We've got an order for a rotary table machine that loads, drills, taps, unloads and checks small aluminium flanges. The flange is 50 mm across and 6 thick, with a 20 mm hub standing 9 high. Two 4.1 mm pilot holes sit on a 41 mm circle. It needs two M6 x 1 through threads on the same circle, square to the pilots and within 0.25 mm of true position. The customer wants 500 parts an hour. His own feeder and outfeed bring and take the parts, hub up and turned the right way. They stand inside the guard, one each side, and need 350 x 600 mm apiece. Size the handling for 0.2 kg a part, and nothing may drop if the air fails.

It has to fit a floor space of 2.3 x 1.5 m, stay under 2.3 m high and weigh less than a tonne, because that's what his lift truck takes. He has 400 V three-phase at 16 A and air at 6 bar. His operator wants to reach in at the front without opening a door, so that side has to meet ISO 13855. There'll be cutting oil and chips about.

We build to order, one customer at a time, and I expect to sell about four of these a year. The next flange will be slightly different, so whatever touches the part should come off and go back without lining everything up again. I want to sell it at around 110,000 euros, with no more than 50,000 in materials and bought parts. You know our shop: special-purpose machines, three-axis mills, lathes and a welding bay. There's no money for patterns or moulds at these numbers, and only one fitter to put it together.

# The design

**How many parts at once**

500 parts an hour is 7.2 s a part. Tapping sets the pace. At 700 rpm and 1 mm a turn the taps move 11.7 mm/s, so a 54 mm stroke takes 4.6 s each way, 9.3 s in all. One part a cycle can't make the rate. Two parts a cycle leave 14.4 s, so each station holds two nests 90 mm apart and each head has four tools.

There are five jobs: load, drill, tap, unload, and blow out and check that the nests are empty. I take six stations at 60 degrees, with the idle one facing the operator. With eight stations on the same 255 mm radius, the 184 x 80 mm fixtures would overlap: an inner corner lies 23.2 degrees off the fixture's centreline, and only 22.5 are free. Six fit on a 620 mm dial.

**Moving the dial and holding it still**

A servo table would index well, but the price aim rules it out. A barrel cam turns once per step, moving the dial over 300 degrees and holding it over 60. In the dwell two of six cam followers straddle the cam's rib with 0.005 mm a side. At the nests that is 0.005 x 255/50 = 0.03 mm. The track needs a fourth axis, so a cam maker cuts it; we make the housing, shaft, turret and flange.

A 0.18 kW worm-gear brake motor turns the cam at 54 rpm, or 1.1 s a turn. Dial, fixtures and parts come to about 30 kg and 1.8 kg m². Peak acceleration is 2π x 1.05/0.926² = 7.7 rad/s², so the dial needs 14 N m. Each follower stud is good for 4.7 kN and sees 14/0.05 = 280 N. The cam's steepest ratio is 0.4, so its shaft needs under 6 N m against the reducer's 21. A light-curtain stop asks more: 63 ms less 14 for curtain and relay leave 49 to halt the dial from 2.26 rad/s. That takes at least 83 N m at the dial and 33 at the cam shaft. The reducer's peak of 40 would do only if the brake bit within 8 ms, and such brakes take longer. So a stronger reducer is needed, and the brake and belt must be checked for it. An inductive switch sees a flag in mid-dwell, and no encoder is needed.

The worst load on the dial is both heads pushing on blocked tools: 1.6 kN from the drills, with their quill's weight, and up to 1.8 kN from the taps. The two act 60 degrees apart, giving 3.4 x 0.22 = 0.75 kN m. On the 124 mm roller circle of the crossed roller bearing that is about 14 kN equivalent, against 50.9 kN static.

The dial is 18 mm aluminium, and its stations lie 175 mm outside its flange. Taken as a strip 200 mm wide, it gives about 0.3 mm under 1 kN. It also tilts 0.0023 rad, which moves a flange 40 mm above its middle by 0.09 mm. The holes go right through, so depth doesn't suffer, but squareness must be tried.

**Four drills and four taps**

The two threads lie at 30 degrees to the dial's radius. An idler 29.05 mm from the head's centre is then equally far from both spindles of its nest. Seven identical gears of 29 teeth, module 1, drive all four tools the same way at the same speed. Head bodies and lids are turned and milled from 7075 bar, since castings would need patterns.

For the drill feed I compare a servo screw with a quill that is its own air piston. The quill costs far less and pushes along the tool axis. Bore 85 less the 65 mm tail gives 2,360 mm², or 1.4 kN at 6 bar. Four 5 mm drills should take about 1 kN. The return gives about 750 N and lifts roughly 20 kg. A hydraulic check governs the last 14 mm. At 2,850 rpm and 0.1 mm a turn that takes 2.9 s, well inside the tapping time. The 1.5 kW motor gives 5 N m where the drills need about 1, so a smaller one is the first saving to try.

The taps must follow their own lead. Air feed would need a compensating holder for each tap. One M20 x 1 screw on the spindle, in a bronze nut, leads all four. A 0.75 kW motor through a 2:1 belt gives 10 N m; four taps need about 3. A spring holds the nut down with 1.4 kN. If a drill has broken and a tap meets no hole, the nut lifts and a switch stops the motor.

Each unit hangs beside a welded box column on a 24 mm plate set edge-on to the thrust. The taps' 1.8 kN at 173 mm makes 310 N m, only about 1 MPa of bending in a plate 294 mm high; its 64 mm offset from the plate's middle adds about 2 MPa of twist. The columns' M10 screws run in 13 mm holes, so the fitter shifts the columns until the spindles stand over the nests, then reams and dowels them. A stripper 1 mm above the hubs keeps the tools from lifting parts off their pins.

**Nests and handling**

Each fixture plate sits on a round and a diamond pin and comes off with two M8 screws. The nest guides the part, and two 3.98 mm pins in its pilot holes locate it.

Loading and unloading use guided rodless cylinders, 480 and 380 mm, each carrying a 40 mm lift and two grippers. About 2 kg travels on 295 N, and about 1.2 kg is lifted with 158 N, on the rod side of a 20 mm piston. If the air fails, a 20 N spring keeps each gripper shut. Through the 120 degree vees, at friction 0.15, it holds about 7 N against the part's 2 N. Check valves hold the lifts and the drill quill.

**Base, guard and lines**

The base is welded from 40 x 4 square tube under a 24 mm ground steel plate of about 160 kg. A plastic shelf on each side takes the customer's equipment. The guard is 30 mm aluminium profile with 4 mm polycarbonate. Below each side door a 4 mm aluminium panel closes the end down to the shelf; it comes off with four screws when the customer's equipment is set in. Its top is open, and the motors stand up through it.

A front door would be simpler, but the operator wants to reach in, so a light curtain closes the opening. Electrics sit in the left end of the base, and the air unit and valve terminal in the right; the loaders and the check station carry their own valves. Lines run down inside the columns and along the posts, and cable chains serve the carriages.

The fitter welds and levels the base, then fits the plate, the switch cabinet and valves, the indexer and the dial. Columns and units follow, then loaders, guard and lines. The end panels go on last, since the right cable gland at the front comes in through the end: the operator box hangs over it and the light curtain stands before it. The chip tray slides out at the rear once the centre cover is off.

**Check against the brief**

- Rate: met on paper. Tapping 9.3 s, index 1.1 s and about 0.5 s of switching make 11 s, or some 650 parts an hour. The taps cover 43 of their 54 mm in air at thread speed, which is the price of a plain lead screw.
- Thread position: not yet met. Dial play takes 0.03 mm. The pins' 0.06 mm clearance also lets the part turn a little, so it can take 0.10 at the threads. The dial's tilt can take 0.09. That leaves about 0.03 for alignment, six fixtures and drill wander, which is too tight: the dial needs a rest under it at the drill station, and then a trial.
- Floor space: met with the doors shut, 2.0 x 1.26 m of 2.3 x 1.5 with shelves and oil dosers. Height: met, 2.04 m of 2.3.
- Mass: about 820 kg by estimate; to be weighed.
- Feeder room: met, 430 mm wide and about 700 deep for 350 x 600.
- Supply: met. The motors draw 5.8 of 16 A together, and the air axes are sized at 6 bar.
- 0.2 kg parts and air failure: met by calculation, 7 N of grip for 2 N.
- Front access: not yet safe. With the stronger reducer the dial should need 2 m/s x 63 ms = 126 mm and has 135, so stopping times must be measured. The loaders and the check slide have none yet, and their distances must be worked out too.
- Ends of the guard: closed, but the feed tunnels are missed. Without its fixed panel each end would be open for 316 mm between shelf and door; the panel leaves 3 mm above and below. The height, place and width of the customer's tracks have to be known before we can cut the panels and size the tunnels by ISO 13857; the tunnels may take up the 150 mm of floor left at each end.
- Open top: not yet safe. By ISO 13857 the 1,936 mm walls count as 1,800 and need up to 800 mm to moving parts; the loader is nearer. The walls must rise to 2.2 m, or a roof close round the motors.
- Slots under the low rails: not yet safe. At the front and rear, 34 mm is open between the base and each low rail. ISO 13857 wants 850 mm behind such a slot, and the loader runs within 300. Strips must close them, and a new way in for the dosers' lines at the rear has to be worked out.
- Changeover: met for fixtures, nests and gripper fingers. The fingers have no pins, but each seats against and under its jaw, and M3 screws in 3.4 mm holes let it go back 0.4 mm off at most. The nest pins' 1.2 mm noses still find a 4.1 mm pilot hole that is (4.1 - 1.2)/2 = 1.45 mm off. A different hole pattern needs new heads, and a different pitch a new screw and nut.
- Price: not costed; materials and bought parts must be added up against the 50,000 euros. Air axes, the lead screw, standard motors and parts cut from stock serve it.

Two weak spots remain, and both are misses. The plate is open under the tap station only, so chips that fall at the drill and check stations must be cleared by hand, and they cut. Both stations need openings with chutes to the tray, and the cables under both must make way. Where the plate can be opened beside the column, the posts and the indexer, and how the cables then run, has to be worked out. A snapped tap isn't detected, so flanges without threads can pass. Sensors must look for all four taps whenever their head is up. Which kind sees a 6 mm tap through oil and chips has to be tried, and room for four found clear of the head and the oil nozzles.

The model that follows doesn't have the stronger reducer, the dial's rest, the higher walls or roof, the feed tunnels, the strips under the low rails, the chip openings or the tap sensors yet. All of them must be made before release.

design.py (build123d, millimetres) builds the pieces and their assembly, and ends with product, the parts list, where each made piece names the folder of its shop programs. Its other words: bodies: what moves as one, the first standing still; joins: how the copies of a body hold; joints: a tree, each at 0 in the pose drawn; stops: copies that meet at the end of a range; loops: pins that close a linkage; couples: gears, screws, belts and cables; followers: pushed along until they touch; springs: their two ends; cables: drawn only; order: each copy with the way it comes from, and how far; show: about six seconds of the product at work; yearly: how many are made in a year; spec: the ratings, loads, sizes and flows of such a product; drives: what moves each axis; tools: tool points with their payload; tolerances: datums, sizes and fits that matter, by piece. Part 1 of 6:

FILE: design.py
"""Six-station rotary table machine: it loads, drills, taps, unloads and checks two parts a cycle."""
import math
from functools import cache
from itertools import accumulate
from math import acos, asin, atan2, cos, degrees, dist, hypot, pi, radians, sin, sqrt, tan

from build123d import *


# ---------------------------------------------------------------- main sizes
WIDTH, DEPTH = 1800, 1000
TABLE = 820  # top of the tool plate
PLATE_W, PLATE_T = 880, 24
BASE_TOP = TABLE - PLATE_T
DIAL_X, DIAL_Y = -50, -40
DIAL_D, DIAL_T, INDEXER_H = 620, 18, 110
DIAL_TOP = TABLE + INDEXER_H + DIAL_T
STATIONS, STATION_R = 6, 255
STEP = 360 // STATIONS
LOAD, DRILL, TAP, UNLOAD, CHECK = -30, 30, 90, 150, 210  # the stations' angles
NEST_PITCH = 90
# The part is an aluminium flange 50 x 6 with two 4.1 pilot holes and a hub 20 x 9; it gets two M6 threads
HOLE_PITCH, HOLE_ANGLE = 41, 30  # the two threads of a part, and their angle to the dial's radius
DRILL_STROKE, TAP_STROKE, TAP_LEAD, LIFT_STROKE, JAW_STROKE = 100, 60, 1, 40, 4
LOADER_STROKE, UNLOADER_STROKE = 480, 380

UP, DOWN, RIGHT, LEFT, REAR, FRONT = (0, 0, 1), (0, 0, -1), (1, 0, 0), (-1, 0, 0), (0, 1, 0), (0, -1, 0)
SIDES = (-1, 1)
TIGHT, PRESSED = 0.01, 0.02  # bearing seats: shafts k6, housings M7 and N7, ISO 286
CUT = Mode.SUBTRACT
HERE = Location()
CENTRE = Pos(DIAL_X, DIAL_Y, TABLE)
PITCH = {3: 0.5, 4: 0.7, 5: 0.8, 6: 1, 8: 1.25, 10: 1.5, 12: 1.75, 16: 2}  # ISO 261
CLEAR = {3: 3.4, 4: 4.5, 5: 5.5, 6: 6.6, 8: 9, 10: 11, 12: 13.5}  # ISO 273
HEAD = {3: 5.5, 4: 7, 5: 8.5, 6: 10, 8: 13, 10: 16, 12: 18}  # ISO 4762
SOCKET = {3: 2.5, 4: 3, 5: 4, 6: 5, 8: 6, 10: 8, 12: 10}
SINK = {3: 6.5, 4: 8, 5: 10, 6: 11, 8: 15, 10: 18, 12: 20}  # DIN 974
KEY_H, HUB_KEYWAY = {4: 4, 5: 5, 6: 6, 8: 7}, {5: 2.3, 6: 2.8, 8: 3.3}  # DIN 6885, by the key's width
PIPE_D, PIPE_PITCH = 9.73, 0.907  # G1/8, ISO 228


# ---------------------------------------------------------------- points and features
def polar(radius, angle, z=0):
    return (radius * cos(radians(angle)), radius * sin(radians(angle)), z)


def circle_of(diameter, count, z=0, first=0):
    return [polar(diameter / 2, first + 360 * k / count, z) for k in range(count)]


def grid(xs, ys, zs):
    many = lambda v: v if isinstance(v, (list, tuple, range)) else [v]
    return [(x, y, z) for x in many(xs) for y in many(ys) for z in many(zs)]


def both(half, middle=0):
    return (middle - half, middle + half)


def spot(frame, point=(0, 0, 0)):
    return [round(v, 4) for v in (frame * Pos(*point)).position]


def aim(frame, way):
    return [round(v, 6) for v in (frame * Pos(*way)).position - frame.position]


def facing(point, way):
    across = REAR if abs(way[0]) > 0.9 else RIGHT if abs(way[0]) < 0.1 else UP
    return Plane(origin=tuple(point), x_dir=across, z_dir=tuple(way)).location


def station(angle):
    return Pos(DIAL_X, DIAL_Y, 0) * Pos(*polar(STATION_R, angle))


def block(xs, ys, zs, mode=Mode.ADD, radius=0, along=Axis.Z):
    """A box between these limits; its edges along one axis may be rounded."""
    solid = Solid.make_box(*(abs(b - a) for a, b in (xs, ys, zs)), Plane((min(xs), min(ys), min(zs))))
    add(solid.fillet(radius, solid.edges().filter_by(along)) if radius else solid, mode=mode)


def bosses(points, way, diameter, height, mode=Mode.ADD):
    with Locations(*[facing(p, way) * Pos(0, 0, height / 2) for p in points]):
        Cylinder(diameter / 2, abs(height), mode=mode)


def hexagons(points, way, flats, height, mode=Mode.ADD):
    for p in points:
        outline = Face(Wire.make_polygon(circle_of(flats / cos(pi / 6), 6)))
        extrude(facing(p, way) * outline, amount=height, dir=way, mode=mode)


def holes(points, way, diameter, depth, lead_in=0):
    """Holes into the face that looks along way."""
    bosses(points, way, diameter, -depth, CUT)
    if lead_in:
        with Locations(*[facing(p, way) * Pos(0, 0, -lead_in / 2) for p in points]):
            Cone(diameter / 2, diameter / 2 + lead_in, lead_in, mode=CUT)


def tapped(points, way, size, depth):
    """Blind threads; the core hole goes three pitches deeper."""
    holes(points, way, size - PITCH[size], depth + 3 * PITCH[size])
    holes(points, way, size, depth)


def counterbored(points, way, size, depth, sunk):
    holes(points, way, CLEAR[size], depth)
    holes(points, way, SINK[size], sunk)


def turned(*profile, mode=Mode.ADD):
    """A profile of (diameter, z) points, revolved about Z."""
    revolve(Face(Wire.make_polygon([(d / 2, 0, z) for d, z in profile])), Axis.Z, mode=mode)


def keyseat(diameter, z, width, length, depth):
    """DIN 6885 seat for a form A key, on the +X side of a shaft."""
    with BuildSketch(Plane.YZ.offset(diameter / 2 - depth)) as seat:
        with Locations((0, z)):
            SlotOverall(length, width, rotation=90)
    extrude(seat.sketch, amount=depth + 1, mode=CUT)


def threads(points, way, size, depth, pitch=None, male=False):
    return [{"male": male, "d": size, "pitch": pitch or PITCH[size], "from": list(p), "to": [a - depth * w for a, w in zip(p, way)]} for p in points]


# ---------------------------------------------------------------- standard parts
@cache
def make_cap_screw(size, length):
    with BuildPart() as screw:
        edge = size / 10
        turned((0, -length), (size - 2 * edge, -length), (size, edge - length), (size, 0), (HEAD[size], 0), (HEAD[size], size - edge), (HEAD[size] - 2 * edge, size), (0, size))
        hexagons([(0, 0, size)], UP, SOCKET[size], -0.55 * size, CUT)
    return screw.part


@cache
def make_button_screw(size, length):
    head, high = 1.75 * size if size > 5 else 1.9 * size, 0.55 * size
    with BuildPart() as screw:
        with BuildSketch(Plane.XZ):
            with BuildLine():
                Polyline((head / 5, high), (0, high), (0, -length), (0.4 * size, -length), (size / 2, size / 10 - length), (size / 2, 0), (head / 2, 0), (head / 2, 0.15 * high))
                RadiusArc((head / 2, 0.15 * high), (head / 5, high), -0.6 * head)
            make_face()
        revolve()
        hexagons([(0, 0, high)], UP, SOCKET[size] - (1 if size > 4 else 0.5), -0.6 * high, CUT)
    return screw.part


def make_countersunk_screw(size, length):
    with BuildPart() as screw:
        turned((0, 0), (2.24 * size, 0), (size, -0.62 * size), (size, size / 10 - length), (0.8 * size, -length), (0, -length))
        hexagons([(0, 0, 0)], UP, SOCKET[size] - 1, -3, CUT)
    return screw.part


def make_set_screw(size, length):
    with BuildPart() as screw:
        turned((0, 0), (size, 0), (size, size / 10 - length), (0.8 * size, -length), (0, -length))
        hexagons([(0, 0, 0)], UP, size / 2, -size / 2, CUT)
    return screw.part


def make_dowel(diameter, length):
    with BuildPart() as dowel:
        bosses([(0, 0, 0)], UP, diameter, length)
        chamfer(dowel.edges().filter_by(GeomType.CIRCLE), diameter / 12)
    return dowel.part


def make_locating_pin(diameter, length, diamond=True, collar=True):
    """The shank is pressed in, and the collar is shut in between both pieces; a diamond head bears on two narrow lands only, across X."""
    shank, head, middle = diameter + TIGHT, diameter - (0.04 if diamond else 0.01), length / 2
    with BuildPart() as pin:
        turned((0, 0), (shank - 1, 0), (shank, 0.5), (shank, middle), (head, middle), (head, length - 0.5), (head - 1, length), (0, length))
        if collar:
            bosses([(0, 0, middle)], DOWN, diameter + 2, 1)
        if diamond:
            with BuildSketch(Plane.XY.offset(middle)):
                Circle(diameter)
                Polygon((0.35 * diameter, 0), (0, 0.7 * diameter), (-0.35 * diameter, 0), (0, -0.7 * diameter), align=None, mode=CUT)
            extrude(amount=middle, mode=CUT)
    return pin.part


def pin_seats(points, way, diameter, depth):
    holes(points, way, diameter, depth)
    holes(points, way, diameter + 3, 1.2)


def make_nut(size, flats, height, flange=0):
    with BuildPart() as nut:
        hexagons([(0, 0, 0)], UP, flats, height)
        if flange:
            turned((0, 0), (flange, 0), (flange, 1.2), (flats - 1, 2.6), (0, 2.6))
        holes([(0, 0, 0)], DOWN, size, height)
    return nut.part


def make_edge_trim(width, height, radius, sheet):
    """A U-profile round the edge of a cable opening."""
    with BuildPart() as trim:
        for z in (-1.5, sheet):
            block(both(width / 2 + 4), both(height / 2 + 4), (z, z + 1.5), radius=radius + 4)
        block(both(width / 2), both(height / 2), (0, sheet), radius=radius)
        block(both(width / 2 - 1.5), both(height / 2 - 1.5), (-1.5, sheet + 1.5), CUT, radius - 1.5)
    return trim.part


def make_ring(bore, outside, width):
    with BuildPart() as ring:
        turned((bore, 0), (outside, 0), (outside, width), (bore, width))
    return ring.part


def make_o_ring(bore, cord):
    with BuildPart() as ring:
        Torus((bore + cord) / 2, cord / 2)
    return ring.part


def make_key(width, length):
    """DIN 6885 A, its underside on x = 0."""
    with BuildPart() as key:
        with BuildSketch(Plane.YZ):
            SlotOverall(length, width, rotation=90)
        extrude(amount=KEY_H[width])
    return key.part


def make_grease_nipple():
    """DIN 71412 A, M6."""
    with BuildPart() as nipple:
        turned((2, -5.5), (5, -5.5), (6, -5), (6, 3), (4.5, 4), (4.5, 5.5), (6.5, 7), (6.5, 8), (4.5, 10), (2, 10))
        hexagons([(0, 0, 0)], UP, 7, 3)
    return nipple.part


# ---------------------------------------------------------------- the record of the build
PLACES, BODIES, ORDER = {}, {"frame": []}, [[]]
JOINS, JOINTS, COUPLES, DRIVES, STOPS, LOOPS, FOLLOWERS, SPRINGS, TOOLS, CABLES = [], [], [], [], [], [], [], [], [], []


def place(piece, *locations, body="frame"):
    """Adds copies of a piece to a body, and gives their names."""
    known = PLACES.setdefault(piece, [])
    names = [f"{piece}-{len(known) + k + 1}" for k in range(len(locations))]
    known += locations
    BODIES.setdefault(body, []).extend(names)
    return names


def step(names, way=None, travel=60, **how):
    ORDER[-1].append({"put": names, **({"from": list(way), "travel": travel} if way else {}), **how})
    return names


def put(piece, locations, way, travel=60, body="frame"):
    """Places copies in one step of the assembly; they come from way."""
    if isinstance(locations, Location):
        return step(place(piece, locations, body=body), way, travel)[0]
    return step(place(piece, *locations, body=body), way, travel)


def locating_pins(diameter, frames, pair, way, body="frame", come=None):
    """A round and a diamond pin, 20 long, with their middles on the pair of points; they stand out toward way."""
    along = Vector(pair[1]) - Vector(pair[0])
    return [name for kind, at in zip(("Locating pin" if diameter == 6 else "Dowel", "Diamond pin"), pair)
            for name in put(f"{kind} {diameter}x20", [frame * Plane(at, along, way).location * Pos(0, 0, -10) for frame in frames], come or way, body=body)]


def fasten(piece, frame, points, way, body="frame", travel=40):
    return put(piece, [frame * facing(p, way) for p in points], aim(frame, way), travel, body)


def fasten_each(piece, frame, points, *how):
    for point in points:
        fasten(piece, frame, [point], *how)


def dowel_through(piece, frame, points, way):
    """Once two pieces are aligned and screwed tight, they are reamed together and dowelled."""
    join("press", piece, *put("Dowel 6x45", [frame * facing(p, way) * Pos(0, 0, -45) for p in points], aim(frame, way), 50))


def begin_group():
    ORDER.append([])


def end_group(name, way=None, travel=100, **how):
    steps = ORDER.pop()
    ORDER[-1].append({"group": name, "steps": steps})
    step(["@" + name], way, travel, **how)


def join(kind, first, *others):
    JOINS.extend([first, other, kind] for other in others)


def joint(name, kind, on, frame, axis=UP, **more):
    JOINTS.append({"name": name, "type": kind, "on": on, "moves": name, "at": spot(frame), "axis": aim(frame, axis), **more})


def copies(piece, shape):
    return [location * shape for location in PLACES[piece]]


def made(folder, material, finish, **more):
    return {"folder": folder, "material": material, "finish": finish, **more}


def bought(name, material, finish, grams, *thread_lists, **more):
    return {"bought": name, "material": material, "finish": finish, "grams": grams, **({"threads": sum(thread_lists, [])} if thread_lists else {}), **more}


STEEL, ALLOY, C45, ALU, PROFILE_ALU, IRON = "mild steel S235", "alloy steel 42CrMo4", "steel C45", "aluminium 6061-T6", "aluminium 6063-T6", "cast iron"
BLUE, UNIT_BLUE, NAVY, PALE, HEAD_BLUE, ANODISED = "#0a6cc0 paint", "#2372ae paint", "#16204a paint", "#b4bdb8 paint", "#0c74a8 anodised aluminium", "anodised aluminium"


# ---------------------------------------------------------------- catalogue units
SHAFT_SEAL_D = 17  # shaft diameter
SHAFT_SEAL_OD = 30  # outer diameter, of the housing's bore
SHAFT_SEAL_W = 7  # width
SHAFT_SEAL_DUST = 0  # dust lips: 0 for type A, 1 for type AS


def make_shaft_seal_seal():
    r, h, w = SHAFT_SEAL_D / 2, (SHAFT_SEAL_OD - SHAFT_SEAL_D) / 2, SHAFT_SEAL_W  # h is the room between shaft and housing
    ring = [(0.93, 0), (1, 0.1), (1, 0.9), (0.93, 1), (0.76, 1), (0.72, 0.95), (0.72, 0.28)]
    # the lip touches the shaft at 0.72 of the width: steep (45 deg) on the oil side, shallow (25 deg) on the air side
    lip = [(0.3, 0.28), (0.25, 0.42), (0.3, 0.56), (0.3, 0.76), (0.36, 0.8), (0.36, 0.88), (0.3, 0.95), (0.23, 0.95), (0, 0.72), (0.205, 0.28), (0.22, 0)]
    with BuildPart() as seal:
        with BuildSketch(Plane.XZ):
            with BuildLine():
                Polyline(*[(r + a * h, b * w) for a, b in ring], *[(r + a * w, b * w) for a, b in lip], close=True)
            make_face()
            with Locations((r + 0.34 * w, 0.66 * w)):
                Circle(0.07 * w)  # the garter spring, in its groove, a little to the air side of the edge
            if SHAFT_SEAL_DUST:
                with BuildLine():
                    Polyline(*[(r + a * w, b * w) for a, b in [(0.25, 0.02), (0.25, 0.2), (0, 0.1), (0, 0.04)]], close=True)
                make_face()
        revolve(axis=Axis.Z)
    return seal.part


TAPER_ROLLER_BEARING_BORE = 17  # bore
TAPER_ROLLER_BEARING_OD = 40  # outside diameter
TAPER_ROLLER_BEARING_T = 13.25  # width in all, back to back
TAPER_ROLLER_BEARING_B = 12  # width of the inner ring
TAPER_ROLLER_BEARING_CW = 11  # width of the outer ring
TAPER_ROLLER_BEARING_RI = 1  # inner ring: corner radius at the back, smallest
TAPER_ROLLER_BEARING_RO = 1.0  # outer ring: corner radius at the back, smallest
TAPER_ROLLER_BEARING_ROLLER = 5.4  # roller diameter, middle
TAPER_ROLLER_BEARING_N = 14  # rollers
TAPER_ROLLER_BEARING_ANGLE = 13.134  # outer raceway from the axis
TAPER_ROLLER_BEARING_LEAN = 11.054  # roller axis from the shaft's axis
TAPER_ROLLER_BEARING_APEX = -66.056  # height where the cones meet
TAPER_ROLLER_BEARING_S = 74.325  # from there to the roller's middle


def make_taper_roller_bearing_outer_ring():
    slope = math.tan(math.radians(TAPER_ROLLER_BEARING_ANGLE))
    with BuildPart() as ring:
        Cylinder(TAPER_ROLLER_BEARING_OD / 2, TAPER_ROLLER_BEARING_CW, align=(Align.CENTER, Align.CENTER, Align.MIN))
        fillet(ring.edges().filter_by(GeomType.CIRCLE).sort_by(Axis.Z)[0], TAPER_ROLLER_BEARING_RO)
        Cone(0.04 - TAPER_ROLLER_BEARING_APEX * slope, 0.04 + (TAPER_ROLLER_BEARING_CW - TAPER_ROLLER_BEARING_APEX) * slope, TAPER_ROLLER_BEARING_CW, align=(Align.CENTER, Align.CENTER, Align.MIN), mode=Mode.SUBTRACT)
    return ring.part


def make_taper_roller_bearing_inner_ring():
    half = math.radians(TAPER_ROLLER_BEARING_ANGLE - TAPER_ROLLER_BEARING_LEAN)  # the roller's own taper
    slope = math.tan(math.radians(TAPER_ROLLER_BEARING_LEAN) - half)
    long = 0.68 * TAPER_ROLLER_BEARING_B
    low, high = TAPER_ROLLER_BEARING_T - 0.87 * TAPER_ROLLER_BEARING_B, TAPER_ROLLER_BEARING_T - 0.19 * TAPER_ROLLER_BEARING_B  # the raceway lies between two ribs
    r_low, r_high = (low - TAPER_ROLLER_BEARING_APEX) * slope + 0.05, (high - TAPER_ROLLER_BEARING_APEX) * slope + 0.05
    cage = (TAPER_ROLLER_BEARING_BORE + TAPER_ROLLER_BEARING_OD) / 4 + 0.2 * TAPER_ROLLER_BEARING_ROLLER
    flare = 0.41 * TAPER_ROLLER_BEARING_B * math.tan(math.radians(TAPER_ROLLER_BEARING_LEAN))
    with BuildPart() as ring:
        with Locations((0, 0, (low + high) / 2)):
            Cone(cage - flare, cage + flare, 0.82 * TAPER_ROLLER_BEARING_B)
            Cone(cage - flare - 0.12 * TAPER_ROLLER_BEARING_ROLLER, cage + flare - 0.12 * TAPER_ROLLER_BEARING_ROLLER, 0.82 * TAPER_ROLLER_BEARING_B, mode=Mode.SUBTRACT)
        with Locations(*[Rot(0, 0, 360 * k / TAPER_ROLLER_BEARING_N) * Pos(0, 0, TAPER_ROLLER_BEARING_APEX) * Rot(0, TAPER_ROLLER_BEARING_LEAN, 0) * Pos(0, 0, TAPER_ROLLER_BEARING_S) for k in range(TAPER_ROLLER_BEARING_N)]):
            Cone((TAPER_ROLLER_BEARING_S - long / 2) * math.tan(half), (TAPER_ROLLER_BEARING_S + long / 2) * math.tan(half), long)
        with BuildSketch(Plane.XZ):
            Polygon((TAPER_ROLLER_BEARING_BORE / 2, TAPER_ROLLER_BEARING_T - TAPER_ROLLER_BEARING_B), (r_low + 0.12 * TAPER_ROLLER_BEARING_ROLLER, TAPER_ROLLER_BEARING_T - TAPER_ROLLER_BEARING_B), (r_low + 0.12 * TAPER_ROLLER_BEARING_ROLLER, low), (r_low, low), (r_high, high),
                    (r_high + 0.35 * TAPER_ROLLER_BEARING_ROLLER, high), (r_high + 0.35 * TAPER_ROLLER_BEARING_ROLLER, TAPER_ROLLER_BEARING_T), (TAPER_ROLLER_BEARING_BORE / 2, TAPER_ROLLER_BEARING_T), align=None)
        revolve(axis=Axis.Z)
        fillet(ring.edges().filter_by(GeomType.CIRCLE).group_by(Axis.Z)[-1].sort_by(SortBy.RADIUS)[0], TAPER_ROLLER_BEARING_RI)
    return ring.part


EXTERNAL_CIRCLIP_T = 1  # ring thickness
EXTERNAL_CIRCLIP_LUG = 3.3  # height of the lugs, across the ring
EXTERNAL_CIRCLIP_B = 1.8  # ring's width opposite the gap
EXTERNAL_CIRCLIP_HOLE = 1.7  # plier holes
EXTERNAL_CIRCLIP_WIDE = 3.4  # width of a lug, along the ring
EXTERNAL_CIRCLIP_GROOVE = 11.5  # groove diameter
EXTERNAL_CIRCLIP_GAP = 3.3  # gap between the lugs, fitted


def make_external_circlip_ring():
    inner = EXTERNAL_CIRCLIP_GROOVE / 2  # it sits on the groove's floor
    across = EXTERNAL_CIRCLIP_GAP / 2 + EXTERNAL_CIRCLIP_WIDE / 2  # from the middle to a plier hole
    with BuildPart() as ring:
        with BuildSketch() as flat:
            with Locations((0, 0.2 * EXTERNAL_CIRCLIP_B)):
                Circle(inner + 0.8 * EXTERNAL_CIRCLIP_B)  # off centre: the ring thins towards its lugs
            with Locations((-across, -0.6 * inner), (across, -0.6 * inner)):
                Rectangle(EXTERNAL_CIRCLIP_WIDE, inner + EXTERNAL_CIRCLIP_LUG, align=(Align.CENTER, Align.MAX))
            Circle(inner + EXTERNAL_CIRCLIP_LUG, mode=Mode.INTERSECT)
            Circle(inner, mode=Mode.SUBTRACT)
            Rectangle(EXTERNAL_CIRCLIP_GAP, inner + 2 * EXTERNAL_CIRCLIP_LUG, align=(Align.CENTER, Align.MAX), mode=Mode.SUBTRACT)
            fillet(flat.vertices(), 0.15 * EXTERNAL_CIRCLIP_B)
            down = math.sqrt((inner + EXTERNAL_CIRCLIP_LUG - EXTERNAL_CIRCLIP_HOLE) ** 2 - across**2)
            with Locations((-across, -down), (across, -down)):
                Circle(EXTERNAL_CIRCLIP_HOLE / 2, mode=Mode.SUBTRACT)  # for the pliers
        extrude(amount=EXTERNAL_CIRCLIP_T)
    return ring.part


BEARINGS = {"6901": (12, 15.8, 24, 6), "6004": (20, 27, 42, 12), "6005": (25, 32, 47, 12)}  # bore, inner ring, outside, width


def make_inner_ring(kind):
    bore, shoulder, _, width = BEARINGS[kind]
    with BuildPart() as ring:
        turned((bore, 0), *ball_track(shoulder, width), (bore, width))
    return ring.part


def make_outer_ring(kind):
    _, shoulder, outside, width = BEARINGS[kind]
    with BuildPart() as ring:
        turned((outside, 0), *ball_track(shoulder + 0.06, width), (outside, width))
    return ring.part


def ball_track(shoulder, width):
    return (shoulder, 0), (shoulder, width / 4), (shoulder - width / 3, width / 2), (shoulder, 3 * width / 4), (shoulder, width)


def bearing(kind, location, outer_body, inner_body, way, travel=60):
    return step(place(f"Bearing {kind} outer ring", location, body=outer_body) + place(f"Bearing {kind} inner ring", location, body=inner_body), way, travel)


# ---------------------------------------------------------------- base cabinet
TUBE, TUBE_WALL = 40, 4
BASE_BOTTOM, FOOT_PLATE_T, CAP_PLATE_T = 48, 15, 8
CORNER_X, RAIL_Y, UPRIGHT_X, BEARER_X = (WIDTH - TUBE) / 2, (DEPTH - TUBE) / 2, 330, 415
SHELF_TOP, SHELF_T, SHELF_END, SHELF_D = 660, 30, 1000, 910
BEARER_SCREW_Y = 150
BAY_H, END_BAY_H = BASE_TOP - BASE_BOTTOM - 2 * TUBE, SHELF_TOP - SHELF_T - BASE_BOTTOM - 2 * TUBE
SIDE_BAY_W, CENTRE_BAY_W, END_BAY_W = CORNER_X - UPRIGHT_X - TUBE, 2 * UPRIGHT_X - TUBE, DEPTH - 2 * TUBE
COVER_T, COVER_GAP, COVER_SCREW_IN, COVER_SCREW_DOWN = 2, 3, 16, 26
STRIP_W, STRIP_T = 25, 6
BUSH_D, WELD_BUSH_L = {6: 16, 8: 20}, 14  # welded in solid and dressed flush; the finished frame is drilled and tapped through the plates that it carries
PANEL_SCREW_Y = 330
TRAY_W, TRAY_L, TRAY_H, TRAY_T, TRAY_BEND, TRAY_SEAM = 540, 900, 40, 1.5, 1.5, 0.2  # its corners are welded tight
RUNNER, RUNNER_T, RUNNER_L, TRAY_PLAY, HANDLE_L = 30, 3, 960, 2, 132  # the tray slides on two angles
TRAY_HANDLE_SCREWS = grid(both(HANDLE_L / 2), TRAY_L / 2, 24)
FRAME_EARTH_AT = (-UPRIGHT_X - TUBE / 2, 230, SHELF_TOP - SHELF_T - TUBE / 2)
AIR_AT = (400, 100 - END_BAY_H / 2, 0)  # the air hose comes in through the right end cover
LEFT_END, RIGHT_END = [Rot(0, 0, 90 * hand) * facing((0, -WIDTH / 2, BASE_BOTTOM + TUBE + END_BAY_H / 2), FRONT) for hand in SIDES]  # Z looks outward


def square_tube(length, side=TUBE, wall=TUBE_WALL):
    with BuildSketch() as section:
        RectangleRounded(side, side, wall + 1)
        RectangleRounded(side - 2 * wall, side - 2 * wall, 1, mode=CUT)
    extrude(section.sketch, amount=length / 2, both=True)


def make_corner_upright():
    with BuildPart() as tube:
        square_tube(BASE_TOP - CAP_PLATE_T - BASE_BOTTOM)
    return tube.part


def make_long_rail():
    with BuildPart() as tube:
        square_tube(WIDTH - 2 * TUBE)
        holes([(0, TUBE / 2, 0)], REAR, BUSH_D[8], TUBE_WALL)
        holes(grid(0, TUBE / 2, both(INNER_POST_X)), REAR, 24, TUBE)  # the inner posts' screws go up through these
    return tube.part


def make_middle_upright():
    with BuildPart() as tube:
        square_tube(BAY_H)
        holes([(0, TUBE / 2, 0)], REAR, 5, TUBE_WALL)  # vent for welding
    return tube.part


def make_cross_tube():
    with BuildPart() as tube:
        square_tube(END_BAY_W)
        holes(grid(0, TUBE / 2, both(BEARER_SCREW_Y)), REAR, BUSH_D[8], TUBE_WALL)
        holes(grid(-TUBE / 2, 0, both(PANEL_SCREW_Y)), LEFT, BUSH_D[6], TUBE_WALL)
    return tube.part


def make_end_plate(thickness, thread, offset=0):
    with BuildPart() as plate:
        block(both(TUBE / 2), both(TUBE / 2), (0, thickness), radius=TUBE_WALL + 1)
        holes([(offset, offset, thickness)], UP, thread, thickness)
    return plate.part


def make_levelling_foot():
    with BuildPart() as foot:
        turned((0, 0), (80, 0), (80, 6), (30, 14), (16, 14), (16, 105), (0, 105))
        hexagons([(0, 0, 14)], UP, 22, 7)
    return foot.part


def make_weld_bush(size):
    """The weld lies in its chamfer."""
    with BuildPart() as bush:
        turned((size, 0), (BUSH_D[size] - 1, 0), (BUSH_D[size], 0.5), (BUSH_D[size], WELD_BUSH_L - 3), (BUSH_D[size] - 6, WELD_BUSH_L), (size, WELD_BUSH_L))
    return bush.part


def make_earth_stud():
    with BuildPart() as stud:
        turned((0, 0), (12, 0), (12, 4), (6, 4), (6, 16), (0, 16))
        hexagons([(0, 0, 4)], UP, 10, 5)
    return stud.part


def cover_rows(bay_h):
    return (*both(bay_h / 2 - COVER_SCREW_DOWN), *([0] if bay_h == BAY_H else []))


def make_cover_strip(bay_h):
    with BuildPart() as strip:
        Box(STRIP_W, STRIP_T, bay_h - 10)
        holes(grid(COVER_SCREW_IN - STRIP_W / 2, STRIP_T / 2, cover_rows(bay_h)), REAR, 6, STRIP_T)
    return strip.part


def cover_screws(bay_w, bay_h):
    return grid(both(bay_w / 2 - COVER_SCREW_IN), cover_rows(bay_h), 0)


def make_cover(bay_w, bay_h, inlet=False):
    with BuildPart() as cover:
        with BuildSketch():
            RectangleRounded(bay_w - 2 * COVER_GAP, bay_h - 2 * COVER_GAP, 10)
        extrude(amount=-COVER_T)
        holes(cover_screws(bay_w, bay_h), UP, 7.5, COVER_T)
        if inlet:
            holes([AIR_AT], UP, 20.5, COVER_T)  # M20 gland, EN 62444
    return cover.part


SHELF_SCREWS = grid((UPRIGHT_X, CORNER_X), both(BEARER_SCREW_Y), SHELF_T)


def make_shelf():
    with BuildPart() as shelf:
        block((UPRIGHT_X - TUBE / 2, SHELF_END), both(SHELF_D / 2), (0, SHELF_T))
        holes(SHELF_SCREWS, UP, CLEAR[8], SHELF_T)
        holes(SHELF_SCREWS, UP, 26, 12)
    return shelf.part


def make_chip_tray():
    outer = TRAY_BEND + TRAY_T
    with BuildPart() as tray:
        for plane, across, along in ((Plane.XZ, TRAY_W, TRAY_L), (Plane.YZ, TRAY_L, TRAY_W)):
            with BuildSketch(plane):
                with Locations((0, TRAY_H)):
                    RectangleRounded(across, 2 * TRAY_H, outer)
                    RectangleRounded(across - 2 * TRAY_T, 2 * (TRAY_H - TRAY_T), TRAY_BEND, mode=CUT)
                    Rectangle(across, TRAY_H, align=(Align.CENTER, Align.MIN), mode=CUT)
            extrude(amount=along / 2 - outer - TRAY_T, both=True)
        for side in SIDES:
            block((side * (TRAY_W / 2 - TRAY_T), side * TRAY_W / 2), both(TRAY_L / 2 - TRAY_T - TRAY_SEAM), (outer, TRAY_H))
            block(both(TRAY_W / 2 - TRAY_T - TRAY_SEAM), (side * (TRAY_L / 2 - TRAY_T), side * TRAY_L / 2), (outer, TRAY_H))
        holes(TRAY_HANDLE_SCREWS, REAR, 7, TRAY_T)
    return tray.part


def make_tray_runner():
    with BuildPart() as runner:
        block((0, RUNNER), (0, RUNNER), both(RUNNER_L / 2))
        block((RUNNER_T, RUNNER), (RUNNER_T, RUNNER), both(RUNNER_L / 2), CUT)
    return runner.part


PLATE_SCREWS = grid(0, both(RAIL_Y), 0) + grid(both(BEARER_X), both(BEARER_SCREW_Y), 0)
GLANDS = grid(both(380), -445, 0)


def make_tool_plate():
    on_top = lambda frame, points: [(*spot(frame, p)[:2], 0) for p in points]
    with BuildPart() as plate:
        block(both(PLATE_W / 2), both(DEPTH / 2), (-PLATE_T, 0))
        block(both(40, DIAL_X - CAM_OFFSET), both(30, DIAL_Y + INDEX_BELT_Y - 11), (-PLATE_T, 0), CUT, 8)  # belt way, with room to pass the belt in front of its pulley
        block(both(80, DIAL_X), both(30, DIAL_Y + STATION_R), (-PLATE_T, 0), CUT, 20)  # chip way
        holes(PLATE_SCREWS + on_top(CENTRE, HANGER_SCREWS), UP, CLEAR[8], PLATE_T, (2.24 * 8 - CLEAR[8]) / 2)  # ISO 10642
        holes(grid(both(INNER_POST_X), both(POST_Y), 0), UP, CLEAR[8], PLATE_T)
        threaded = on_top(CENTRE, HOUSING_SCREWS) + on_top(STAY_AT, STAY_FOOT_SCREWS) + on_top(HERE, NOZZLE_POSTS)
        for post in POSTS:
            threaded += on_top(post, POST_FOOT_SCREWS)
            holes(on_top(post, [(0, 0, 0)]), UP, 30, PLATE_T)
        for column in COLUMNS:
            holes(on_top(column, COLUMN_TOE_SCREWS), UP, 10, PLATE_T)
            holes(on_top(column, COLUMN_HEEL_SCREWS), UP, COLUMN_HOLE, PLATE_T)
            holes(on_top(column, [COLUMN_CABLE_WAY]), UP, 50, PLATE_T)
            holes(on_top(column, COLUMN_DOWELS), UP, 6, PLATE_T)
        holes(threaded, UP, 8, PLATE_T)
        holes(on_top(CENTRE, HOUSING_DOWELS), UP, 6, PLATE_T)
        tapped(on_top(CENTRE, SLOT_COVER_SCREWS + CABLE_COVER_SCREWS) + on_top(START_BOX_AT, START_BOX_SCREWS), UP, 4, 10)
        holes(on_top(START_BOX_AT, [(0, 0, 0)]) + on_top(CENTRE, [CABLE_COVER_AT]) + GLANDS, UP, 12, PLATE_T)
        tapped([(x + dx, y, 0) for x, y, _ in GLANDS for dx in both(GLAND_SCREW_X)], UP, 4, 10)
        tapped(grid((-418, -140, 140, 418), -DEPTH / 2, -PLATE_T / 2), FRONT, 8, 6)
    return plate.part


def cover_frames():
    """Each cover's piece, bay and place; its Z looks outward."""
    middle = BASE_BOTTOM + TUBE + BAY_H / 2
    for turn in (0, 180):
        for x in (-(CORNER_X + UPRIGHT_X) / 2, 0, (CORNER_X + UPRIGHT_X) / 2):
            yield "Side cover" if x else "Centre cover", SIDE_BAY_W if x else CENTRE_BAY_W, BAY_H, Rot(0, 0, turn) * facing((x, -DEPTH / 2, middle), FRONT)
    yield "End cover", END_BAY_W, END_BAY_H, RIGHT_END


def build_base():
    low, high, shelf = BASE_BOTTOM + TUBE / 2, BASE_TOP - TUBE / 2, SHELF_TOP - SHELF_T - TUBE / 2
    uprights, rails = {}, {}
    begin_group()  # MAG welded
    for side in SIDES:
        y, out = side * RAIL_Y, (0, side, 0)
        begin_group()
        rails[side] = [step(place("Long rail", facing((0, y, low), RIGHT)))[0]]
        for x in both(UPRIGHT_X):
            uprights[x, y] = put("Middle upright", Pos(x, y, (low + high) / 2) * Rot(0, 0, 90 + 90 * side), UP)
        rails[side].append(put("Long rail", facing((0, y, high), RIGHT), UP))
        for x in both(CORNER_X):
            uprights[x, y] = put("Corner upright", Pos(x, y, (BASE_BOTTOM + BASE_TOP - CAP_PLATE_T) / 2), out)
            cap = put("Cap plate", Pos(x, y, BASE_TOP - CAP_PLATE_T) * Rot(0, 0, degrees(atan2(side, x / CORNER_X)) - 45), UP)
            join("weld", uprights[x, y], cap, put("Foot plate", Pos(x, y, BASE_BOTTOM - FOOT_PLATE_T), DOWN))
        for rail in rails[side]:
            join("weld", rail, *[name for (_, at), name in uprights.items() if at == y])
        end_group("front frame" if side < 0 else "rear frame", out if side > 0 else None)
        if side < 0:
            crossings = [(x, z) for x in both(CORNER_X) + both(UPRIGHT_X) for z in (low, shelf)] + [(x, high) for x in both(BEARER_X)]
            tubes = put("Cross tube", [facing((x, 0, z), FRONT) * Rot(0, 180 * (x == UPRIGHT_X), 0) for x, z in crossings], REAR)
    for tube, (x, z) in zip(tubes, crossings):
        join("weld", tube, *[rails[side][1] if z == high else uprights[x, side * RAIL_Y] for side in SIDES])
    for _, bay_w, bay_h, frame in cover_frames():
        for side in SIDES:
            at = frame * Rot(0, 0, 90 + 90 * side) * Pos((STRIP_W - bay_w) / 2, 0, -COVER_T - STRIP_T / 2) * Rot(90, 0, 0)
            strip = put("Cover strip" if bay_h == BAY_H else "End cover strip", at, aim(frame, UP))
            join("weld", strip, uprights[min(uprights, key=lambda p: dist(p, spot(at)[:2]))])
    crossing = dict(zip(crossings, tubes))
    nearest = lambda x, y, z: rails[y / abs(y)][1] if x == 0 else crossing[min(crossing, key=lambda at: dist(at, (x, z)))]
    under_shelves = [(hand * x, y, SHELF_TOP - SHELF_T) for hand in SIDES for x, y, _ in SHELF_SCREWS]
    behind_cabinet, behind_valves = [spot(LEFT_END, p) for p in CABINET_SCREWS], [spot(VALVE_PLATE_AT, p) for p in lifted(VALVE_PLATE_SCREWS, -PANEL_T)]
    for size, points, way in ((8, lifted(PLATE_SCREWS, BASE_TOP) + under_shelves, UP), (6, behind_cabinet, LEFT), (6, behind_valves, RIGHT)):
        for point, bush in zip(points, put(f"Weld bush M{size}", [facing(p, way) * Pos(0, 0, -WELD_BUSH_L) for p in points], way, 20)):
            join("weld", nearest(*point), bush)
    join("weld", nearest(*FRAME_EARTH_AT), *fasten("Earth stud", HERE, [FRAME_EARTH_AT], LEFT))
    for turn in (0, 180):
        runner = put("Tray runner", Rot(0, 0, turn) * facing((-TRAY_W / 2 - TRAY_PLAY - RUNNER_T, 0, low + TUBE / 2), FRONT), REAR, DEPTH)
        join("weld", runner, *[rails[side][0] for side in SIDES])
    for k, corner in enumerate(grid(both(CORNER_X), both(RAIL_Y), 0)):
        begin_group()
        step(place("Levelling foot", Pos(*corner)))
        put("Foot lock nut", Pos(*corner) * Pos(0, 0, BASE_BOTTOM - FOOT_PLATE_T - 8), UP, 90)
        end_group(f"foot {k + 1}", DOWN)
    end_group("base frame")
    for turn in (0, 180):
        frame = Rot(0, 0, turn) * Pos(0, 0, SHELF_TOP - SHELF_T)
        put("Shelf", frame, aim(frame, RIGHT), 700)
        fasten("Shelf washer", frame * Pos(0, 0, -12), SHELF_SCREWS, UP)
        fasten("Screw M8x30", frame * Pos(0, 0, -10), SHELF_SCREWS, UP)
    put("Tool plate", Pos(0, 0, TABLE), UP)
    fasten("Countersunk screw M8x35", Pos(0, 0, TABLE), PLATE_SCREWS, UP)


def close_base():
    tray = Pos(0, 0, BASE_BOTTOM + TUBE + RUNNER_T)
    begin_group()
    pan = step(place("Chip tray", tray))[0]
    put("Door handle", tray * Pos(0, *TRAY_HANDLE_SCREWS[0][1:]) * Rot(0, 0, 180) * Rot(0, 90, 0), REAR)
    slot_screws(tray, TRAY_HANDLE_SCREWS, REAR)
    fasten("Nut M6", tray * Pos(0, -TRAY_T, 0), TRAY_HANDLE_SCREWS, FRONT)
    end_group("chip tray", REAR, DEPTH)
    join("rests", pan, "Tray runner-1", "Tray runner-2")
    for piece, bay_w, bay_h, frame in cover_frames():
        if piece == "End cover":
            begin_group()
            step(place(piece, frame))
            fit_through("Inlet gland", "Gland nut", frame, AIR_AT, COVER_T)
            end_group("end cover", aim(frame, UP))
        else:
            put(piece, frame, aim(frame, UP))
        fasten("Button screw M6x10", frame, cover_screws(bay_w, bay_h), UP)


# ---------------------------------------------------------------- cam indexer; heights from the tool plate
FOLLOWER_R, ROLLER_D, STUD_D, CAM_OFFSET, CAM_Z = 50, 19, 8, 45, 35
RIB_PLAY, TRACK_PLAY, TRACK_BLEND = 0.005, 0.15, 18  # a side: the dwell's rib is ground to fit two followers (0.03 at the nests); in the stroke they roll free
CAM_D, CAM_ROOT, CAM_L, CAM_INDEX, CAM_BORE, CAM_SEAT_L = 56, 35, 60, 300, 60, 28  # the cam indexes over 300 degrees and dwells over 60
HOUSING_X, HOUSING_Y, HOUSING_H, HOUSING_FOOT = (-120, 88), 88, 98, 18
TURRET_D, TURRET_Z, RING_Z, RING_T = 124, 64, 77, 22
TAPER_Y, TAPER_T, BEARING_COVER_T = 62, TAPER_ROLLER_BEARING_T, 8  # bearing 30203, ISO 355
INDEX_BELT_Y, INDEX_BELT_C, INDEX_PULLEY_W = -115, 224, 30
COVER_SHIM_T, DWELL_CAM_T = 0.5, 5  # the shim is chosen at assembly to take the play out of both bearings
NIP = 0.2  # what is to be clamped stands so far proud
DWELL_PIN_R = 15  # a dowel in the keyed pulley times the dwell cam
CASE_X, CASE_FRONT, CASE_H, CASE_WALL = (-92, 68), -142, 90, 3
HOUSING_SCREWS = grid((HOUSING_X[0] + 13, HOUSING_X[1] - 13), both(HOUSING_Y - 13), HOUSING_FOOT)
HOUSING_DOWELS = [(-105, 0, 0), (70, 0, 0)]
OUTER_RING_SCREWS, INNER_RING_SCREWS, TURRET_SCREWS, DIAL_SCREWS = circle_of(148, 10), circle_of(97, 10), circle_of(64, 6), circle_of(140, 6, 0, 30)
TURRET_DOWEL, DIAL_DOWEL = polar(28, 30), (70, 0, 0)
COVER_SCREWS = grid(both(27), both(27), 0)
CASE_SCREWS = grid((-86, 55), 0, (25, 70))
HANGER_Y, HANGER_T = -92, 15
HANGER_SCREWS = grid((-CAM_OFFSET - 45, -CAM_OFFSET, 45 - CAM_OFFSET), HANGER_Y + HANGER_T / 2, 0)
GEARBOX_SCREWS = circle_of(75, 4, 0, 45)
HANGER_W, HANGER_TOP, BELT_GUARD_T, BELT_GUARD_SCREWS = 120, INDEX_BELT_C - CAM_Z - PLATE_T, 50, grid(both(54), (-40, 100), 0)
SLOT_COVER_SCREWS, CABLE_COVER_AT = grid((-70, -5, 60), -168, 0), (116, -45, 0)
CABLE_COVER_SCREWS = grid(CABLE_COVER_AT[0], both(22, CABLE_COVER_AT[1]), 0)
EARTH_LUG_AT = (HOUSING_X[1], CABLE_COVER_AT[1], 28)
CAM_AXIS = facing((-CAM_OFFSET, 0, CAM_Z), REAR)
INDEX_DRIVE_AT = CENTRE * facing((-CAM_OFFSET, HANGER_Y + HANGER_T, CAM_Z - INDEX_BELT_C), FRONT)
SENSOR_T, SENSOR_SPOT = 8, 14  # a block sensor looks away from its seat, so far from its middle; its lead leaves at the other end
DWELL_FLAG_R, DWELL_SWITCH_R, DWELL_SWITCH_GAP = 31, 27, 1  # the switch lies in a pocket of the belt case and looks at the flag's front face
DWELL_SWITCH_Y = INDEX_BELT_Y - INDEX_PULLEY_W / 2 - NIP - DWELL_CAM_T - DWELL_SWITCH_GAP - SENSOR_T
DWELL_SWITCH_AT = facing((DWELL_SWITCH_R + SENSOR_SPOT - CAM_OFFSET, DWELL_SWITCH_Y, CAM_Z), REAR) * Rot(0, 0, 90)


def lifted(points, z):
    return [(x, y, z) for x, y, _ in points]


def make_indexer_housing():
    with BuildPart() as housing:
        block(HOUSING_X, both(HOUSING_Y), (0, HOUSING_H))
        for x, y, _ in grid(HOUSING_X, both(HOUSING_Y), 0):
            block(both(26, x), both(26, y), (HOUSING_FOOT, HOUSING_H), CUT, 12)
        holes([(0, 0, HOUSING_H)], UP, 165.04, HOUSING_H - RING_Z, 0.5)  # H7
        holes([(0, 0, HOUSING_H)], UP, 130, 48)
        tapped(lifted(OUTER_RING_SCREWS, RING_Z), UP, 5, 10)
        for side in SIDES:
            way = (0, side, 0)
            holes([(-CAM_OFFSET, side * HOUSING_Y, CAM_Z)], way, CAM_BORE, CAM_SEAT_L, 1)
            holes([(-CAM_OFFSET, side * HOUSING_Y, CAM_Z)], way, CAM_BORE - 1, HOUSING_Y)
            tapped([(x - CAM_OFFSET, side * HOUSING_Y, CAM_Z + z) for x, z, _ in COVER_SCREWS], way, 5, 10)
        tapped([(x, -HOUSING_Y, z) for x, _, z in CASE_SCREWS], FRONT, 5, 14)
        holes([(HOUSING_X[1], 0, 60)], RIGHT, 16, 26)  # M16 x 1.5; oil is filled through the sight glass's hole
        holes(HOUSING_SCREWS, UP, CLEAR[8], HOUSING_FOOT)
        tapped([EARTH_LUG_AT], RIGHT, 5, 10)
        pin_seats(HOUSING_DOWELS, DOWN, 6, 11)
    return housing.part


def make_sight_glass():
    with BuildPart() as glass:
        bosses([(0, 0, 0)], DOWN, 16, 9)
        hexagons([(0, 0, 0)], UP, 22, 7)
        holes([(0, 0, 7)], UP, 13, 2)
    return glass.part


def dial_angle(cam_angle):
    """Cycloidal law: one step for each turn of the cam, from mid-dwell to mid-dwell."""
    turns, rest = divmod(cam_angle, 360)
    u = min(max((rest - (360 - CAM_INDEX) / 2) / CAM_INDEX, 0), 1)
    return STEP * (turns + u - sin(2 * pi * u) / (2 * pi))


def cam_flanks(angle, radius):
    """Both flanks of the track along the cam's axis: close through the whole dwell, relieved in the stroke."""
    reach = []
    for k in range(-140, 141):
        lean = k / 140 * acos(16 / radius)
        turn = angle + degrees(lean)
        stroke = min(max(CAM_INDEX / 2 - abs(turn % 360 - 180), 0) / TRACK_BLEND, 1)
        x, y, _ = polar(FOLLOWER_R, dial_angle(turn) - STEP / 2)
        ramp = max(41 - x, 0) / 25  # the rib's ends are eased, where a follower comes in and goes out
        roller = ROLLER_D / 2 + RIB_PLAY + (TRACK_PLAY - RIB_PLAY) * stroke + ramp
        aside = radius * sin(lean) + max(x, 30) - CAM_OFFSET
        if abs(aside) < roller:
            reach += both(sqrt(roller**2 - aside**2), -y)
    return min(reach), max(reach)


def make_index_cam():  # the track needs a fourth axis, so a cam maker cuts it to this drawing; it is listed as bought
    radii, sections = (CAM_ROOT / 2, 19, 20.5, 22, 23.5, 26, CAM_D / 2 + 1), []
    for angle in range(-222, 559, 6):
        flanks = [cam_flanks(angle, r) for r in radii]
        near, far = [[Vector(polar(r, -90 - angle, f[k])) for r, f in zip(radii, flanks)] for k in (0, 1)]
        rising, falling = Edge.make_spline(near, parameters=radii), Edge.make_spline(far[::-1], parameters=[-r for r in radii[::-1]])
        sections.append(Wire([rising, Edge.make_line(near[-1], far[-1]), falling, Edge.make_line(far[0], near[0])]))
    with BuildPart() as cam:
        Cylinder(CAM_D / 2, CAM_L)
        add(Solid.make_loft(sections), mode=CUT)
        Cylinder(10, CAM_L, mode=CUT)
        block((0, 12.8), both(3), both(CAM_L), CUT)
    return cam.part


def make_cam_shaft():
    front, shoulder, rear = INDEX_BELT_Y - INDEX_PULLEY_W / 2 - NIP, INDEX_BELT_Y + INDEX_PULLEY_W / 2, TAPER_Y + 12
    with BuildPart() as shaft:
        turned((0, front), (15, front), (16 + TIGHT, front + 0.5), (16 + TIGHT, shoulder), (16.6, shoulder), (17, shoulder + 1), (17, -13 - TAPER_Y), (17 + TIGHT, -12 - TAPER_Y), (17 + TIGHT, 0.5 - TAPER_Y), (19, 0.5 - TAPER_Y), (20, 1 - TAPER_Y),
               (20, CAM_L / 2), (25, CAM_L / 2), (25, TAPER_Y), (17 + TIGHT, TAPER_Y), (17 + TIGHT, rear - 0.5), (16, rear), (0, rear))
        keyseat(20, 0, 6, 32, 3.5)
        keyseat(16, INDEX_BELT_Y, 5, 20, 3)
        tapped([(0, 0, front)], DOWN, 6, 14)
    return shaft.part


def make_cam_spacer():
    return make_ring(20.1, 25, TAPER_Y - CAM_L / 2)


def make_bearing_cover(sealed):
    end, top, spigot = TAPER_Y - HOUSING_Y - (0 if sealed else COVER_SHIM_T), BEARING_COVER_T, CAM_BORE - 0.03
    inside = [(31, top), (30, top - 0.5), (30, top - 7), (24, top - 7), (24, end + 16)] if sealed else [(0, top), (0, end + 16)]
    with BuildPart() as cover:
        turned((41, end), (spigot - 1, end), (spigot, end + 0.5), (spigot, -8), (56.8, -8), (56.8, -5.35), (spigot, -5.35), (spigot, 0), (89, 0), (89, top),
               *inside, (34, end + 16), (34, end + TAPER_T), (40 - PRESSED, end + TAPER_T), (40 - PRESSED, end + 0.5))
        block(both(34), both(34), (end, top), Mode.INTERSECT)
        holes(COVER_SCREWS, DOWN, CLEAR[5], top)
    return cover.part


def make_cover_shim():
    with BuildPart() as shim:
        block(both(34), both(34), (-COVER_SHIM_T, 0), radius=6)
        holes([(0, 0, 0)], UP, CAM_BORE + 0.5, COVER_SHIM_T)
        holes(COVER_SCREWS, UP, CLEAR[5], COVER_SHIM_T)
    return shim.part


def make_earth_lug():
    with BuildPart() as lug:
        bosses([(0, 0, 0)], UP, 10, 1)
        block(both(2), (-10, 0), (0, 1))
        bosses([(0, -9, 2.5)], FRONT, 4.5, 6)
        holes([(0, 0, 0)], DOWN, 5.3, 1)
    return lug.part


def make_output_outer_ring():
    with BuildPart() as ring:
        turned((125, 0), (165, 0), (165, RING_T), (125, RING_T), (125, 15.05), (133.1, 11), (125, 6.95))
        holes(lifted(OUTER_RING_SCREWS, RING_T), UP, CLEAR[5], RING_T)
        holes(lifted(OUTER_RING_SCREWS, RING_T), UP, 9.5, 5.4)
    return ring.part


def make_output_inner_ring():
    with BuildPart() as ring:
        turned((80, 0), (123, 0), (123, 6), (133, 11), (123, 16), (123, RING_T), (80, RING_T))
        holes(INNER_RING_SCREWS, DOWN, 5, RING_T)
    return ring.part


def make_output_flange():
    low, seat, top = RING_Z - 1, RING_Z + RING_T, INDEXER_H
    with BuildPart() as flange:
        turned((0, low - 6), (29, low - 6), (29.97, low - 5.5), (29.97, low), (79, low), (79.98, low + 0.5), (79.98, seat), (112, seat), (112, seat + 1), (160, seat + 1),
               (160, top), (49.97, top), (49.97, top + 7.5), (49, top + 8), (0, top + 8))
        counterbored(lifted(INNER_RING_SCREWS, top), UP, 5, 11, 5.5)
        holes(lifted(DIAL_SCREWS, top), UP, 8, 10)
        pin_seats(lifted([DIAL_DOWEL], top), UP, 10, 10)
        counterbored(lifted(TURRET_SCREWS, top), UP, 6, top - low, 9)
        holes(lifted([TURRET_DOWEL], low), DOWN, 5, 10)
    return flange.part


TURRET_T = RING_Z - 1 - TURRET_Z
FOLLOWERS_AT = circle_of(2 * FOLLOWER_R, STATIONS, 0, STEP / 2)
STUD_SCREWS = list(zip(circle_of(TURRET_D, STATIONS, TURRET_T / 2, STEP / 2), circle_of(2, STATIONS, 0, STEP / 2)))  # place and way of the set screw on each stud

def make_turret():
    with BuildPart() as turret:
        turned((30, 0), (TURRET_D, 0), (TURRET_D, TURRET_T), (31, TURRET_T), (30, TURRET_T - 0.5))
        holes(FOLLOWERS_AT, DOWN, STUD_D, TURRET_T)  # H7
        holes(TURRET_SCREWS, DOWN, 6, TURRET_T)
        holes(lifted([TURRET_DOWEL], TURRET_T), UP, 5, 8)
        for at, way in STUD_SCREWS:
            holes([at], way, 5, TURRET_D / 2 - FOLLOWER_R)
    return turret.part


def make_cam_follower():
    stud = STUD_D + PRESSED
    with BuildPart() as follower:
        turned((0, -11), (ROLLER_D - 1, -11), (ROLLER_D, -10.5), (ROLLER_D, -0.6), (13, -0.6), (13, 0), (stud, 0), (stud, 10.5), (stud - 1, 11), (0, 11))
        hexagons([(0, 0, -11)], UP, 4, 3, CUT)
    return follower.part


PULLEY_HUB_D = 31.5


def pitch_radius(teeth, pitch):
    return teeth * pitch / (2 * pi)


def make_pulley(teeth, pitch, width, bore, key, hub=0, flanges=SIDES, pinned=False):
    """A motor's pulley has its outer flange only, and slides into the loop of its belt."""
    tip = pitch_radius(teeth, pitch) - 0.6
    with BuildPart() as pulley:
        Cylinder(tip, width)
        low, high = [side * (width / 2 - 2.5 * (side in flanges)) for side in SIDES]
        holes(circle_of(2 * tip - pitch / 5, teeth, high), UP, 0.62 * pitch, high - low)
        for side in flanges:
            bosses([(0, 0, side * (width / 2 - 2.5))], (0, 0, side), 2 * tip + 6, 1.5)
        if hub:
            bosses([(0, 0, width / 2)], UP, PULLEY_HUB_D, hub)
        Cylinder(bore / 2, 2 * (width + hub), mode=CUT)
        block((0, bore / 2 + HUB_KEYWAY[key]), both(key / 2), both(width + hub), CUT)
        if pinned:
            holes([(DWELL_PIN_R, 0, -width / 2)], DOWN, 4, 7)
    return pulley.part


def make_belt(teeth, far_teeth, pitch, centres, width):
    with BuildPart() as belt:  # the belt's back without its teeth
        for grow, mode in ((0.3 * pitch - 0.6, Mode.ADD), (-0.6, CUT)):
            near, far = pitch_radius(teeth, pitch) + grow, pitch_radius(far_teeth, pitch) + grow
            (ax, ay, _), (bx, by, _) = [polar(r, degrees(acos((near - far) / centres))) for r in (near, far)]
            with BuildSketch():
                with BuildLine():
                    ThreePointArc((ax, ay), (-near, 0), (ax, -ay))
                    Line((ax, -ay), (centres + bx, -by))
                    ThreePointArc((centres + bx, -by), (centres + far, 0), (centres + bx, by))
                    Line((centres + bx, by), (ax, ay))
                make_face()
            extrude(amount=width / 2, both=True, mode=mode)
    return belt.part


def make_dwell_cam():
    with BuildPart() as cam:
        with BuildSketch():
            Circle(DWELL_FLAG_R)
            Polygon((0, 0), polar(40, -20)[:2], polar(40, 20)[:2], align=None, mode=Mode.INTERSECT)
            Circle(15)
            Circle(CLEAR[6] / 2, mode=CUT)
        extrude(amount=DWELL_CAM_T)
        holes([(DWELL_PIN_R, 0, 0)], DOWN, 4.1, DWELL_CAM_T)
    return cam.part


SENSOR_SCREWS = grid(0, (-14, 4), 5)


def make_block_sensor():
    with BuildPart() as sensor:
        block(both(4), both(20), (0, SENSOR_T))
        counterbored(lifted(SENSOR_SCREWS, SENSOR_T), UP, 3, SENSOR_T, 3)
    return sensor.part


def fit_block_sensor(frame):
    put("Block sensor", frame, aim(frame, UP), 20)
    fasten("Screw M3x10", frame, SENSOR_SCREWS, UP, travel=15)


def make_belt_case():
    with BuildPart() as case:
        block(CASE_X, (CASE_FRONT, -HOUSING_Y), (0, CASE_H))
        block((-50, 42), (CASE_FRONT - 16, CASE_FRONT), (9, CASE_H))
        block((-79.5, 48), (CASE_FRONT + CASE_WALL, -HOUSING_Y), (-20, CASE_H - 10), CUT, 10, Axis.Y)
        block((-32, 36), (DWELL_SWITCH_Y, -HOUSING_Y), both(12, CAM_Z), CUT, 10, Axis.Y)
        counterbored([(x, CASE_FRONT, z) for x, _, z in CASE_SCREWS], FRONT, 5, 54, 6)
        tapped([spot(DWELL_SWITCH_AT, p) for p in lifted(SENSOR_SCREWS, 0)], REAR, 3, 6)
    return case.part


def make_slot_cover():
    with BuildPart() as cover:
        block((-85, 75), (CASE_FRONT - 50, CASE_FRONT - 1), (0, 8))
        counterbored(lifted(SLOT_COVER_SCREWS, 8), UP, 4, 8, 4)
    return cover.part


def make_cable_cover():
    x, y, _ = CABLE_COVER_AT
    with BuildPart() as cover:
        block(both(22, x), both(30, y), (0, 12))
        block((x - 40, x + 8), both(8, y), (0, 9), CUT, 6)
        counterbored(lifted(CABLE_COVER_SCREWS, 12), UP, 4, 12, 8)
    return cover.part


def make_motor_hanger():
    with BuildPart() as hanger:
        with BuildSketch():
            with Locations((0, (HANGER_TOP - HANGER_W / 2) / 2)):
                Rectangle(HANGER_W, HANGER_TOP + HANGER_W / 2)
            SlotOverall(40, 30, rotation=90, mode=CUT)
        extrude(amount=HANGER_T)
        holes(GEARBOX_SCREWS, DOWN, 9, HANGER_T)  # wide, to tension the belt
        tapped([(x + CAM_OFFSET, HANGER_TOP, HANGER_T / 2) for x, _, _ in HANGER_SCREWS], REAR, 8, 13)
        holes(BELT_GUARD_SCREWS, DOWN, 5, HANGER_T)
    return hanger.part


def make_belt_guard():
    half, wall = HANGER_W / 2, 12
    with BuildPart() as guard:
        block(both(half), (-half, HANGER_TOP - 10), (0, BELT_GUARD_T), radius=3)
        block(both(half - wall), (wall - half, HANGER_TOP + 20), (0, BELT_GUARD_T - 4), CUT, 12)
        holes(BELT_GUARD_SCREWS, DOWN, CLEAR[5], BELT_GUARD_T)
    return guard.part


INDEX_MOTOR = "worm gear brake motor, IEC 63, 0.18 kW, 1350 rpm, 230/400 V, ratio 25:1, 21 N m, brake 4 N m, 24 V"


def make_index_gear_motor():
    with BuildPart() as motor:
        bosses([(0, 0, 0)], DOWN, 88, 73)
        block(both(50), (-72, 50), (-68, -5), radius=12)
        for x, diameter, length in ((50, 60, 20), (70, 90, 18), (88, 108, 120), (208, 122, 110)):
            bosses([(x, -40, -36)], RIGHT, diameter, length)
        with Locations(facing((148, -40, -36), RIGHT)):
            with PolarLocations(56, 24):
                Box(10, 3, 110)
        block((105, 190), (10, 65), (-78, 6), radius=8, along=Axis.Y)
        holes([(0, 0, 0)], UP, 25.06, 60)
        holes([(0, 0, -25)], UP, 62, 22.1)
        holes(GEARBOX_SCREWS, UP, 6, 12)
    return motor.part


def make_index_motor_shaft():
    with BuildPart() as shaft:
        turned((0, -58), (25, -58), (25, -47.05), (60, -47.05), (60, -25.05), (25, -25.05), (25, 23), (16, 23), (16, 52.5), (0, 52.5))
        block((5, 10), both(2.5), (28, 48))
        holes([(0, 0, 52.5)], UP, 6, 12)
    return shaft.part
